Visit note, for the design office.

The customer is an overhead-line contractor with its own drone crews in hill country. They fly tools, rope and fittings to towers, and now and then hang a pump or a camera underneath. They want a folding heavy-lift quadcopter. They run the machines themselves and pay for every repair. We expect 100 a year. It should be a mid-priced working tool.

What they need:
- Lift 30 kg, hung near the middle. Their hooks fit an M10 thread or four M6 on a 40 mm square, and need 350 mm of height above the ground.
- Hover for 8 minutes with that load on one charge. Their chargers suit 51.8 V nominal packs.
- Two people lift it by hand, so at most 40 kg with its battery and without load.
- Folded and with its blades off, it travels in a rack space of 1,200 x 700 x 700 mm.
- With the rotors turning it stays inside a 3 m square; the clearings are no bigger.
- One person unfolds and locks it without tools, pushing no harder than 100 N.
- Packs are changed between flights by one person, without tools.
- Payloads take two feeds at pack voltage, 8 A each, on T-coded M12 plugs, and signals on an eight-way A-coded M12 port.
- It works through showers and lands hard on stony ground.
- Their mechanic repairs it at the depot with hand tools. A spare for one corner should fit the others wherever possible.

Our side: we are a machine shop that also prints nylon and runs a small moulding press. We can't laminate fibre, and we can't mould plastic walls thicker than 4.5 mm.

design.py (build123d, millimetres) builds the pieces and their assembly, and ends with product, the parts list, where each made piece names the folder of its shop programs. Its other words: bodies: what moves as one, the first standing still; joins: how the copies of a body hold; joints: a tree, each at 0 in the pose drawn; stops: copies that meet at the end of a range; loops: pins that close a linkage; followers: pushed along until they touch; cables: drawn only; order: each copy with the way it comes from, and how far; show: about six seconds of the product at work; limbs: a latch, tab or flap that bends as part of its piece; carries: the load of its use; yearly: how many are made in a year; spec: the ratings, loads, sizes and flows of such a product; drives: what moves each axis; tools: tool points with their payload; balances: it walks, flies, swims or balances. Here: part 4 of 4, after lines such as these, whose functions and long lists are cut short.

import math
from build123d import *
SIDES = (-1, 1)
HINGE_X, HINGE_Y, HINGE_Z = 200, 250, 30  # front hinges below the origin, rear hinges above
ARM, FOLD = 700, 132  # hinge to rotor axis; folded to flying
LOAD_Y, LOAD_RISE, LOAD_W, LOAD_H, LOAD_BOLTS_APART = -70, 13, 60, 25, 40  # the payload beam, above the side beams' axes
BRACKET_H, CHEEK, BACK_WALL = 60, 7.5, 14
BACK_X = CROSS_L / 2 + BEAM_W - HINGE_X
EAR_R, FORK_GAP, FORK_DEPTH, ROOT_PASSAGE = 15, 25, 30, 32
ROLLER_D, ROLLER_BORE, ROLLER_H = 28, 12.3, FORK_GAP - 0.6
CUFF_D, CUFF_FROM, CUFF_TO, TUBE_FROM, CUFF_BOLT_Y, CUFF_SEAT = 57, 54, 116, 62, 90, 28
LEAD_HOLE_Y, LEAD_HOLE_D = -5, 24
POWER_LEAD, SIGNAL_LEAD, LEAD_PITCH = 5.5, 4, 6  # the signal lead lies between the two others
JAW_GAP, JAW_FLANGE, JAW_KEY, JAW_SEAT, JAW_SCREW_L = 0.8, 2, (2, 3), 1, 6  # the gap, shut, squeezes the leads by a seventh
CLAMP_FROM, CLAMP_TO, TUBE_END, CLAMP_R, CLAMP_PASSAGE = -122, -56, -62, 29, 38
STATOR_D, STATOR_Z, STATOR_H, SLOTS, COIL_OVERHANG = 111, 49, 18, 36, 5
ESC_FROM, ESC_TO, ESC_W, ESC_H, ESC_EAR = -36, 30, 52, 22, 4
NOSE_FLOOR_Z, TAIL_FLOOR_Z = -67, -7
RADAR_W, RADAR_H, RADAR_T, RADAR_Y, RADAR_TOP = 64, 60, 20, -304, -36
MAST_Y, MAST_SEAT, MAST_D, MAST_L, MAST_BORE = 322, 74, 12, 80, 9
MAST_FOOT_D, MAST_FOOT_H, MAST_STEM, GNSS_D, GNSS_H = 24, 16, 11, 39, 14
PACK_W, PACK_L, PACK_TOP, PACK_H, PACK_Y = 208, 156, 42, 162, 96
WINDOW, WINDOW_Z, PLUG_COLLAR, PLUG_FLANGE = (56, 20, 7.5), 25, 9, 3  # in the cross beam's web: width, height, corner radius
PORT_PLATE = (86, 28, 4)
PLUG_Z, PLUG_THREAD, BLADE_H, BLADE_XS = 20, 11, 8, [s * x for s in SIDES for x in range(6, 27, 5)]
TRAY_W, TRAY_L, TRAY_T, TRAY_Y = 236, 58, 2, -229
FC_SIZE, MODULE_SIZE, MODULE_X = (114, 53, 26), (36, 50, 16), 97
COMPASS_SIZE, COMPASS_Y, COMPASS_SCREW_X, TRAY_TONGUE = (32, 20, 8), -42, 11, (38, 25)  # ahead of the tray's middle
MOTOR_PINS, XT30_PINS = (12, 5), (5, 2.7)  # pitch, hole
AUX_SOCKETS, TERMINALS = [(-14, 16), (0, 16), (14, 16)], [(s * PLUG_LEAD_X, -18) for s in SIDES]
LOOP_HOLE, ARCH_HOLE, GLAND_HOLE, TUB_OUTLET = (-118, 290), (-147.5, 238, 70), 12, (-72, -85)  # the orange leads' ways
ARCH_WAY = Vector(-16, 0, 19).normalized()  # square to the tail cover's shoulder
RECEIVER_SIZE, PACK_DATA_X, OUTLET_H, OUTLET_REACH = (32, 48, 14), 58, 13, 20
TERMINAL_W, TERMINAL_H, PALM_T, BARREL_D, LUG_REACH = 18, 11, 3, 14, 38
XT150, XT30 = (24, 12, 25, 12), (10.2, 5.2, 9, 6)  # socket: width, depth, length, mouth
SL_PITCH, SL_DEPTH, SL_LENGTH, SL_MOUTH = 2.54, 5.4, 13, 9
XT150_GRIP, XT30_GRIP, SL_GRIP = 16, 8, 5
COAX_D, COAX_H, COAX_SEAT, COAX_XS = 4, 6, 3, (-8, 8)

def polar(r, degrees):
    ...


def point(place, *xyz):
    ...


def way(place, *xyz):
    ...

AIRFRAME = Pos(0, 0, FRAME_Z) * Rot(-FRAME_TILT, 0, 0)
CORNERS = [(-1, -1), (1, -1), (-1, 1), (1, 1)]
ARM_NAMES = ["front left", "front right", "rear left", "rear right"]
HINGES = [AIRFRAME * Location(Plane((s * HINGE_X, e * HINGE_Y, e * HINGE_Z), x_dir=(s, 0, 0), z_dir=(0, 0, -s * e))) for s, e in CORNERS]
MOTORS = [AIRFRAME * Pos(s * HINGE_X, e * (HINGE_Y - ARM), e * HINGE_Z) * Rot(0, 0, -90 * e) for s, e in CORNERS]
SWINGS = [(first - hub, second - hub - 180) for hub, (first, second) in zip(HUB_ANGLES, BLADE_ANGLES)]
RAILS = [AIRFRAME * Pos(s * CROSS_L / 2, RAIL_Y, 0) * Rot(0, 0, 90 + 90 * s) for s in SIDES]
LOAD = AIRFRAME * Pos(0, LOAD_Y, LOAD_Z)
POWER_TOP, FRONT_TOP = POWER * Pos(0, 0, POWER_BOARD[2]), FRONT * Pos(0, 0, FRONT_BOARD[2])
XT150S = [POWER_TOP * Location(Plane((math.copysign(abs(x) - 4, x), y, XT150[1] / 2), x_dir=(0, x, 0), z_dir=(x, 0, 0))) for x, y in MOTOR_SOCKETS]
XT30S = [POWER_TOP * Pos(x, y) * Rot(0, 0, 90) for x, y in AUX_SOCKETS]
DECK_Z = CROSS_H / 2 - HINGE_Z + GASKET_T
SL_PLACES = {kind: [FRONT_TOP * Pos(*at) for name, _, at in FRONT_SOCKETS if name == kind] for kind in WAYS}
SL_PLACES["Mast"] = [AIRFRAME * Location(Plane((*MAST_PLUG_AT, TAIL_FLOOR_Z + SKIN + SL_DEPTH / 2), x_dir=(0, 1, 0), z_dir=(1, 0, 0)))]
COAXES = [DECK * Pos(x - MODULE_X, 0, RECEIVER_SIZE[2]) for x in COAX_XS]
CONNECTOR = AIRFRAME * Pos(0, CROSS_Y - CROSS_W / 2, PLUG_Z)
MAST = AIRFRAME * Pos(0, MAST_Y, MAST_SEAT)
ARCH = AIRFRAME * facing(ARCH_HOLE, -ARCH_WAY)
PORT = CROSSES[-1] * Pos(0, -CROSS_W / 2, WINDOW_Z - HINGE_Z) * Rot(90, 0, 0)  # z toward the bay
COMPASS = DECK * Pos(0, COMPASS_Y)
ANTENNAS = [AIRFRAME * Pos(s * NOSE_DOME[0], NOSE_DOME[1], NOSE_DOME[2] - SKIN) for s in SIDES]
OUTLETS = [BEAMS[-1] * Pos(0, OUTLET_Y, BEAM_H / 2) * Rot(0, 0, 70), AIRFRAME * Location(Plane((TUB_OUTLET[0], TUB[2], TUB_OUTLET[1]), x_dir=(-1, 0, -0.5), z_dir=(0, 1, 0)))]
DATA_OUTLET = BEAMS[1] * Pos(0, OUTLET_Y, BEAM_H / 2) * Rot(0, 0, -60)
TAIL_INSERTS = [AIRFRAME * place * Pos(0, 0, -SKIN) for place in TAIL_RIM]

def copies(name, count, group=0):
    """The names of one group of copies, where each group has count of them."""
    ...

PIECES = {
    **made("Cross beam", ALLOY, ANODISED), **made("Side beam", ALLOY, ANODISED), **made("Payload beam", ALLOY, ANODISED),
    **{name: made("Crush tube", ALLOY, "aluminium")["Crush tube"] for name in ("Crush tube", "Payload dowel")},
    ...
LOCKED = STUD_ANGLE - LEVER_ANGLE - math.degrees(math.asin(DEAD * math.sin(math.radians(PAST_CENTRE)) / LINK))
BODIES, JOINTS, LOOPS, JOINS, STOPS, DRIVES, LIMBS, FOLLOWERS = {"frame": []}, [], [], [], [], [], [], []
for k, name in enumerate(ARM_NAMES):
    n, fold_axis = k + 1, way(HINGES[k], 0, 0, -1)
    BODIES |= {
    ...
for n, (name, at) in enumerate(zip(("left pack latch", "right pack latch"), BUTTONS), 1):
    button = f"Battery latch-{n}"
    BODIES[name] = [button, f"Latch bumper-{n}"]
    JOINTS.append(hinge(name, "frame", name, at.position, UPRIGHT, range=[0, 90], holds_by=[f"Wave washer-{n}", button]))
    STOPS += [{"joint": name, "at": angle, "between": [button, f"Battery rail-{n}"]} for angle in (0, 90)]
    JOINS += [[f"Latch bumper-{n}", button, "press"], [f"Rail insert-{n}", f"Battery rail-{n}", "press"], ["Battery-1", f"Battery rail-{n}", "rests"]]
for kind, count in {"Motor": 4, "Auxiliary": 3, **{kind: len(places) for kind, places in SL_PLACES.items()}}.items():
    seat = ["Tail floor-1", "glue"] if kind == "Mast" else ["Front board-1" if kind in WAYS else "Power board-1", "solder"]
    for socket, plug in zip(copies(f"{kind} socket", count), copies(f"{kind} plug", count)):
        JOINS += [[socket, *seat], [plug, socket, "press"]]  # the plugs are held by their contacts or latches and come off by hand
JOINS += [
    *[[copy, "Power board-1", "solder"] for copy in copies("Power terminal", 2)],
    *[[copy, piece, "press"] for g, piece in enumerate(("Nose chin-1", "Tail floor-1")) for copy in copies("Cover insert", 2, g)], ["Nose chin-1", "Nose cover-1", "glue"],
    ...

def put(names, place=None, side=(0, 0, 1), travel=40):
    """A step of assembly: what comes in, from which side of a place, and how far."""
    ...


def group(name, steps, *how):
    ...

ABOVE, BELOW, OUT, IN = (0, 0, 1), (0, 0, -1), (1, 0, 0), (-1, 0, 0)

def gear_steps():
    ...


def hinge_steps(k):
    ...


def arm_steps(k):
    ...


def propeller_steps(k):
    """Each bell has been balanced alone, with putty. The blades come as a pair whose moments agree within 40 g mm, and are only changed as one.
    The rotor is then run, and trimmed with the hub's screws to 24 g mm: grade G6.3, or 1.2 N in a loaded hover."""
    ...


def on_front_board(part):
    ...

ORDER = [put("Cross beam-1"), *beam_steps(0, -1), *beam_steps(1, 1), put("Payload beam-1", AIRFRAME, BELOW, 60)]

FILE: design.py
for g, side in enumerate(SIDES):
    ORDER += [put(copies(f"Payload {part}", 2, g), AIRFRAME, (side, 0, 0), 55) for part in ("dowel", "washer", "bolt")]
for k, at in enumerate(HINGES):
    ORDER += [put(f"Hinge bracket-{k + 1}", at, OUT), put(copies("Corner bolt", 4, k), at, OUT, 70),
              put(f"Arm clip-{k + 1}", at, OUT), put(copies("Clip screw", 2, k), at, OUT, 20)]
for g, at in enumerate(RAILS):
    rail = [put(f"Battery rail-{g + 1}"), put(f"Rail insert-{g + 1}", at)]
    ORDER += [*group(f"rail {g + 1}", rail, at, OUT), put(copies("Rail screw", 2, g), at, OUT, 20)]
ORDER += [
    *group("payload port", [put("Port plate-1"), put("Command port-1", PORT, ABOVE, 15)], PORT, ABOVE, 20), put(copies("Port screw", 2), PORT, ABOVE, 20),
    *group("landing gear", gear_steps(), AIRFRAME, BELOW, 100), put(copies("Socket screw", 16), AIRFRAME, BELOW, 25),
    *[step for steps in (hinge_steps, arm_steps) for k in range(4) for step in steps(k)],
    *group("tail floor", [
        put("Tail floor-1"), put(copies("Board insert", 4, 1), AIRFRAME), put(copies("Cover insert", 2, 1), TAIL_INSERTS[0]), put("Floor grommet-1", AIRFRAME, BELOW), put("Mast socket-1", AIRFRAME),
        *group("power board", [put("Power board-1"), put(copies("Motor socket", 4) + copies("Auxiliary socket", 3) + copies("Power terminal", 2), AIRFRAME)], AIRFRAME),
        put(copies("Board screw", 4, 1), AIRFRAME)], AIRFRAME, (0, 1, 0), 60),
    put(copies("Tail floor screw", 2), AIRFRAME, BELOW), put(["Battery connector-1", *copies("Cable lug", 2)], AIRFRAME, (0, -1, 0), 90),  # as one harness, crimped on the bench
    put(copies("Connector screw", 2), AIRFRAME, (0, -1, 0)), put(copies("Terminal screw", 2), AIRFRAME),
    *[put(copy, at, ABOVE, 15) for copy, at in zip(copies("Motor plug", 4), XT150S)], put(copies("Auxiliary plug", 3), AIRFRAME), put("Mast plug-1", SL_PLACES["Mast"][0], ABOVE, 15),
    *group("nose floor", [
        put("Nose floor-1"), put(copies("Board insert", 4), AIRFRAME), put("Radar-1", AIRFRAME, (0, -1, 0)), put(copies("Radar screw", 2), AIRFRAME, (0, 1, 0), 15),
        put("Payload socket-2", OUTLETS[1]), put("Socket nut-1", OUTLETS[1], BELOW, 15),
        *group("front board", [put("Front board-1"), put(on_front_board("socket"), AIRFRAME)], AIRFRAME),
        put(copies("Board screw", 4), AIRFRAME)], AIRFRAME, BELOW, 80),
    put(copies("Nose floor screw", 2), AIRFRAME, BELOW, 60), put(on_front_board("plug"), AIRFRAME), put(copies("Cover gasket", 2), AIRFRAME),
    put("Controller tray-1", AIRFRAME), put(copies("Tray screw", 2), AIRFRAME), put(["Flight controller-1", "Power module-1", "Radio receiver-1"], AIRFRAME),
    put("Compass-1", AIRFRAME), put(copies("Compass screw", 2), AIRFRAME), put(copies("Antenna plug", 2), AIRFRAME),
    *group("nose cover", [put("Nose cover-1"), put(copies("Radio antenna", 2), AIRFRAME, BELOW, 120), put("Nose chin-1", AIRFRAME, BELOW),
                          put(copies("Cover insert", 2), AIRFRAME, BELOW)], AIRFRAME, ABOVE, 140),
    *group("tail cover", [put("Tail cover-1"), put("Cover grommet-1", ARCH, BELOW, 15), put("Mast foot-1", AIRFRAME),
                          put("Mast washer-1", AIRFRAME, BELOW, 80), put("Mast nut-1", AIRFRAME, BELOW, 80),
                          put("Mast-1", AIRFRAME), put("Satellite receiver-1", AIRFRAME)], AIRFRAME, ABOVE, 100),
    put(copies("Cover screw", 5), AIRFRAME), put(copies("Rim screw", 2), AIRFRAME, BELOW, 15), put(copies("Rim screw", 2, 1), TAIL_INSERTS[0], ABOVE, 15),
    *[step for k in range(4) for step in propeller_steps(k)], put("Battery-1", AIRFRAME, ABOVE, 200)]
for n in (1, 2):
    ORDER += [*group(f"pack latch {n}", [put(f"Battery latch-{n}"), put(f"Latch bumper-{n}", AIRFRAME, BELOW, 10)], AIRFRAME),
              put(f"Wave washer-{n}", AIRFRAME), put(f"Shoulder screw-{n}", AIRFRAME)]

# Electrics
#   51.8 V (58.8 full), 145 A hovering with 30 kg, 218 A rated, 497 A for seconds: pack (own switch, fuse and protection) > 500 A blade connector >
#   two 50 mm2 leads > 500 A terminals > power board, whose copper is laid out for the 497 A
#     four motor controllers: XT150 pair on the power board, two 10 AWG silicone leads each, 36 A hovering, 50 A rated, 120 A for seconds;
#       three phase leads to each stator; no brake, no encoder. Jaws hold the leads in each hinge bracket, and liners keep them off the beams' ends.
#       No fuse lies in a motor's leads: one that blew would drop the aircraft. In arm and hinge the leads run in a braided sleeve, which is left off
#     two payload leads, orange, 8 A each: 10 A fuse and XT30 on the power board, T-coded M12 plug; the payload's own driver switches them on command
#     power module, 1 A: 2 A fuse and XT30 on the power board, lead through the right beam
#   12 V, 3 A: power module > front board > flight controller, radar, payload port (0.5 A) and 5 V regulator, each behind a fuse of its own
#   5 V, 1 A: the front board's regulator > each motor controller's signal side, behind a fuse of its own; the flight controller feeds radio, compass and satellite receiver
#   Pulses command the motors: flight controller > front board > five-core lead to each motor controller
#   Two more pulses and CAN command a hook, pump or gimbal: flight controller > front board > seven-core lead > eight-way M12 port on the front cross beam
#   CAN, 250 kbit/s, two stars ended with 60 ohm at the front board: one for the motor controllers' reports, one for radar, payload and, by the five-way socket, the pack
#   Each cover lifts by its leads' loops, far enough to pull the antennas' plugs or the mast's plug
#   Stop: disarming by radio cuts the drives, and the pack's switch cuts all supply; there is no wired stop button
RED, DARK, ORANGE = "#b3221c rubber", "black rubber", "#f2702c rubber"
X, Y, Z = Vector(1, 0, 0), Vector(0, 1, 0), Vector(0, 0, 1)


def via(place, at, heading, body="frame"):
    return [body, point(place, *at), way(place, *Vector(heading).normalized())]


def air(at, heading):
    return via(AIRFRAME, at, heading)


def cable(d, finish, *stations):
    return {"d": d, "finish": finish, "through": list(stations)}


def through_beam(side, toward, x, z):
    """Along a side beam, between the crush tubes at both ends."""
    return [air((side * x, toward * y, math.copysign(HINGE_Z, toward * y) + z), Y * toward) for y in (-226, -188, 188, 226)]


def into_front_plug(place, heading):
    top = SL_LENGTH + SL_GRIP
    return [via(place, Vector(0, 0, top + 13) - Vector(heading).normalized() * 13, heading), via(place, (0, 0, top), -Z)]


def arm_leads(k):
    (side, end), arm, motor, at = CORNERS[k], f"{ARM_NAMES[k]} arm", MOTORS[k], HINGES[k]
    up = -side * end  # the hinge's z, seen from the airframe

    def on_roller(angle, level, body):
        return via(at, (*polar(ROLLER_D / 2 + 3, angle), up * level), (*polar(1, angle + 90), 0), body)

    def to_hinge(y, z, tube_x, tube_z, level):
        slack = [via(at, (tube_x + 4.5 - 12 * (-1) ** n, 170 + 52 * n, up * tube_z), -Y, arm) for n in range(7, -1, -1)]  # waves, which unfolding draws on
        return [via(motor, (ESC_FROM, y, z), -X, arm), via(motor, (CLAMP_FROM, y, z), -X, arm), *slack, via(at, (tube_x, CUFF_BOLT_Y + 8, up * tube_z), -Y, arm),
                via(at, (-8, FORK_DEPTH + 2, up * level), -Y, arm), on_roller(146, level, arm), on_roller(154, level, "frame"),
                via(at, (BACK_X + BACK_WALL, LEAD_HOLE_Y, up * level), -X), via(at, (BACK_X - JAW_FLANGE, LEAD_HOLE_Y, up * level), -X)]

    leads, plug = [], XT150S[(side + 1) + (end < 0)]
    for pole, colour in ((1, RED), (-1, DARK)):
        lay = pole if k else -pole  # the front left pair lies upside down, so that its field cancels the front right pair's at the compass
        beam = through_beam(side, 1, 130.5, 2.9 * (lay - 1)) + [air((side * 124, 256, 11 + 2.9 * lay), (-0.6 * side, 1, -0.2))] if end < 0 else []
        leads.append(cable(POWER_LEAD, colour, *to_hinge(8 * pole, 10, -8, 8 * lay, LEAD_PITCH * lay), *beam, via(plug, (MOTOR_PINS[0] / 2 * pole, 0, XT150[2] + XT150_GRIP), -Z)))
    beam = through_beam(side, -1, 139.5, 6) + [air((side * 110, -260, -18), X * -side)] if end > 0 else []
    leads.append(cable(SIGNAL_LEAD, DARK, *to_hinge(12, 2, -1, 8, 0), *beam, *into_front_plug(SL_PLACES["Signal"][k], X * -side)))
    for y in (-8, 0, 8):
        leads.append(cable(4, DARK, via(motor, (ESC_TO, y, 3), X, arm), via(motor, (47.5, y, 20), Z, arm), via(motor, (47.5, y, STATOR_Z - COIL_OVERHANG), Z, arm)))
    return leads


def from_auxiliary(index):
    return via(XT30S[index], (0, 0, XT30[2] + XT30_GRIP), Z)


def into_outlet(place):
    return via(place, (OUTLET_REACH, 0, OUTLET_H), -X)


DECK_FRONT, DECK_MID = TRAY_Y - FC_SIZE[1] / 2, DECK_Z + TRAY_T + 10
CABLES = [
    *[lead for k in range(4) for lead in arm_leads(k)],
    *[cable(13, colour, via(CONNECTOR, (x, PLUG_COLLAR, WINDOW_Z - PLUG_Z), Y), via(POWER_TOP, (x, y - LUG_REACH, TERMINAL_H + BARREL_D / 2), Y))
      for (x, y), colour in zip(TERMINALS, (DARK, RED))],
    cable(7, ORANGE, from_auxiliary(0), air((-40, 296, 48), -X), air((-88, 291, 44), (-1, 0, -0.15)), air((*LOOP_HOLE, 8), -Z), air((*LOOP_HOLE, TAIL_FLOOR_Z - 6), -Z),
          air((-150, 274, -177), (-0.1, -0.15, -1)), air((-153, 222, -262), (0, -1, -0.8)), air((-146, 20, -344), (0, -1, -0.2)), air((-136, -105, -352), (0.1, -1, 0.25)),
          air((-128, -150, -290), (0.1, -0.2, 1)), air((-108, -157, -130), (0.15, 0, 1)), into_outlet(OUTLETS[1])),
    cable(7, ORANGE, from_auxiliary(1), air((-26, 280, 50), (-1, -0.6, 0)), air((-104, 252, 50), (-1, -0.3, -0.1)), air(Vector(*ARCH_HOLE) - ARCH_WAY, ARCH_WAY - 0.4 * Y),
          air((-163, 206, 81), (0.1, -1, 0)), air((-146, 150, 81), (0.6, -0.8, 0)), air((-120, 92, 62), (0, -1, -0.5)), into_outlet(OUTLETS[0])),
    cable(7, ORANGE, via(AIRFRAME, (PACK_DATA_X - 2, PACK_Y - 57, PACK_TOP + 7), (0.2, -1, 0)), air((84, -8, 58), (0.7, -1, 0.1)), air((133, -52, 59), (1, 0, -0.1)),
          air((157, -28, 46), (-0.1, 1, -0.4)), into_outlet(DATA_OUTLET)),
    cable(3, DARK, via(DATA_OUTLET, (0, 0, -8), -Z), air((135, -4, 3), (0, -1, -0.35)), *through_beam(1, -1, 134.5, 6)[2:], air((108, -250, -14), -X), *into_front_plug(SL_PLACES["Pack"][0], -X)),
    cable(4, RED, from_auxiliary(2), air((34, 292, 44), (1, -0.3, 0)), air((108, 262, 44), (1, -0.6, -0.1)), *through_beam(1, -1, 130, 6), air((118, -262, -18), (-0.4, -0.8, 0.6)),
          air((108, -278, 0), Z), air((104, TRAY_Y - MODULE_SIZE[1] / 2, DECK_MID), Y)),
    cable(3, RED, air((88, TRAY_Y - MODULE_SIZE[1] / 2, DECK_MID), -Y), air((84, -270, -2), -Z), *into_front_plug(SL_PLACES["Supply"][0], (-1, 0.5, 0))),
    cable(4, DARK, air((-26, DECK_FRONT, DECK_MID), -Y), air((-26, -270, -2), -Z), via(SL_PLACES["Controller"][0], (0, 0, SL_LENGTH + SL_GRIP), -Z)),
    cable(4, DARK, via(PORT, (0, 0, PORT_PLATE[2] - 8), -Z), air((-22, -216, -26), (-0.5, -1, 0.15)), *into_front_plug(SL_PLACES["Command"][0], -Y)),
    cable(3, DARK, via(COMPASS, (COMPASS_SIZE[0] / 2, 0, COMPASS_SIZE[2] / 2), X), air((34, DECK_FRONT, DECK_MID), Y)),
    cable(3, DARK, air((0, RADAR_Y + RADAR_T - 4, RADAR_TOP), Z), air((0, -276, -24), Y), via(SL_PLACES["Radar"][0], (0, 0, SL_LENGTH + SL_GRIP), -Z)),
    cable(3, DARK, air((-FC_SIZE[0] / 2, -238, DECK_MID), -X), air((RECEIVER_SIZE[0] / 2 - MODULE_X, -238, DECK_MID), -X)),
    cable(2, DARK, via(COAXES[0], (0, 0, COAX_H), Z), air((-90, -232, 44), X), air((-10, -234, 44), X), air((0, -226, 46), Y), air((-10, -218, 48), -X),
          air((-118, -214, 58), (-1, 0, 0.3)), via(ANTENNAS[0], (0, 0, -24), Z)),
    cable(2, DARK, via(COAXES[1], (0, 0, COAX_H), Z), air((-76, -226, 36), X), air((90, -236, 36), X), air((100, -228, 38), Y), air((90, -220, 40), -X), air((30, -220, 42), -X),
          air((20, -212, 44), Y), air((30, -204, 46), X), air((118, -212, 58), (1, -0.1, 0.3)), via(ANTENNAS[1], (0, 0, -24), Z)),
    cable(3, DARK, via(MAST, (0, 0, 3 + MAST_L), -Z), via(MAST, (0, 0, -MAST_STEM), -Z), air((16, MAST_Y, 46), X), air((62, MAST_Y + 2, 38), (1, 0, -0.4)),
          air((74, MAST_Y + 4, 20), -Z), air((58, MAST_Y + 7, 4), -X), air((-40, MAST_Y + 7, 4), -X), via(SL_PLACES["Mast"][0], (0, 0, SL_LENGTH + SL_GRIP), -Z)),
    cable(3, DARK, via(SL_PLACES["Mast"][0], (0, 0, 0), -Z), air((-104, 304, 12), (-0.2, -1, 0.7)), air((-106, 266, 36), (-0.6, -1, 0)),
          *through_beam(-1, -1, 130, 6), air((-112, -268, -14), (0.6, -0.5, 0.6)), air((-60, -276, 10), X), air((-44, DECK_FRONT, DECK_MID + 4), Y))]

product = {
    "name": "Folding heavy-lift quadcopter",
    "yearly": 100,
    "pieces": PIECES, "bodies": BODIES, "joins": JOINS, "joints": JOINTS, "loops": LOOPS, "stops": STOPS, "limbs": LIMBS, "followers": FOLLOWERS,
    "drives": DRIVES, "cables": CABLES, "order": ORDER,
    "balances": True,
    "tools": [{"on": "Payload beam-1", "at": point(LOAD, 0, 0, -LOAD_H / 2), "payload_kg": 30}],
    "carries": [{"on": ["Payload beam-1"], "newtons": 300}],
    "show": [
        *[{"move": {f"{ARM_NAMES[k]} fold": FOLD}, "seconds": 0.7} for k in (0, 2, 1, 3)],  # one side, then the other: both front arms alone would tip it without the pack
        {"move": {f"{name} stud": LOCKED for name in ARM_NAMES}, "seconds": 0.4},
        {"move": {f"{name} blade {j + 1}": -swing for name, pair in zip(ARM_NAMES, SWINGS) for j, swing in enumerate(pair)}, "seconds": 0.7},
        {"move": {f"{name} rotor": 1440 for name in ARM_NAMES}, "seconds": 2.5, "steady": True}],
    "spec": {"grams": 35500, "volts": 51.8},
}
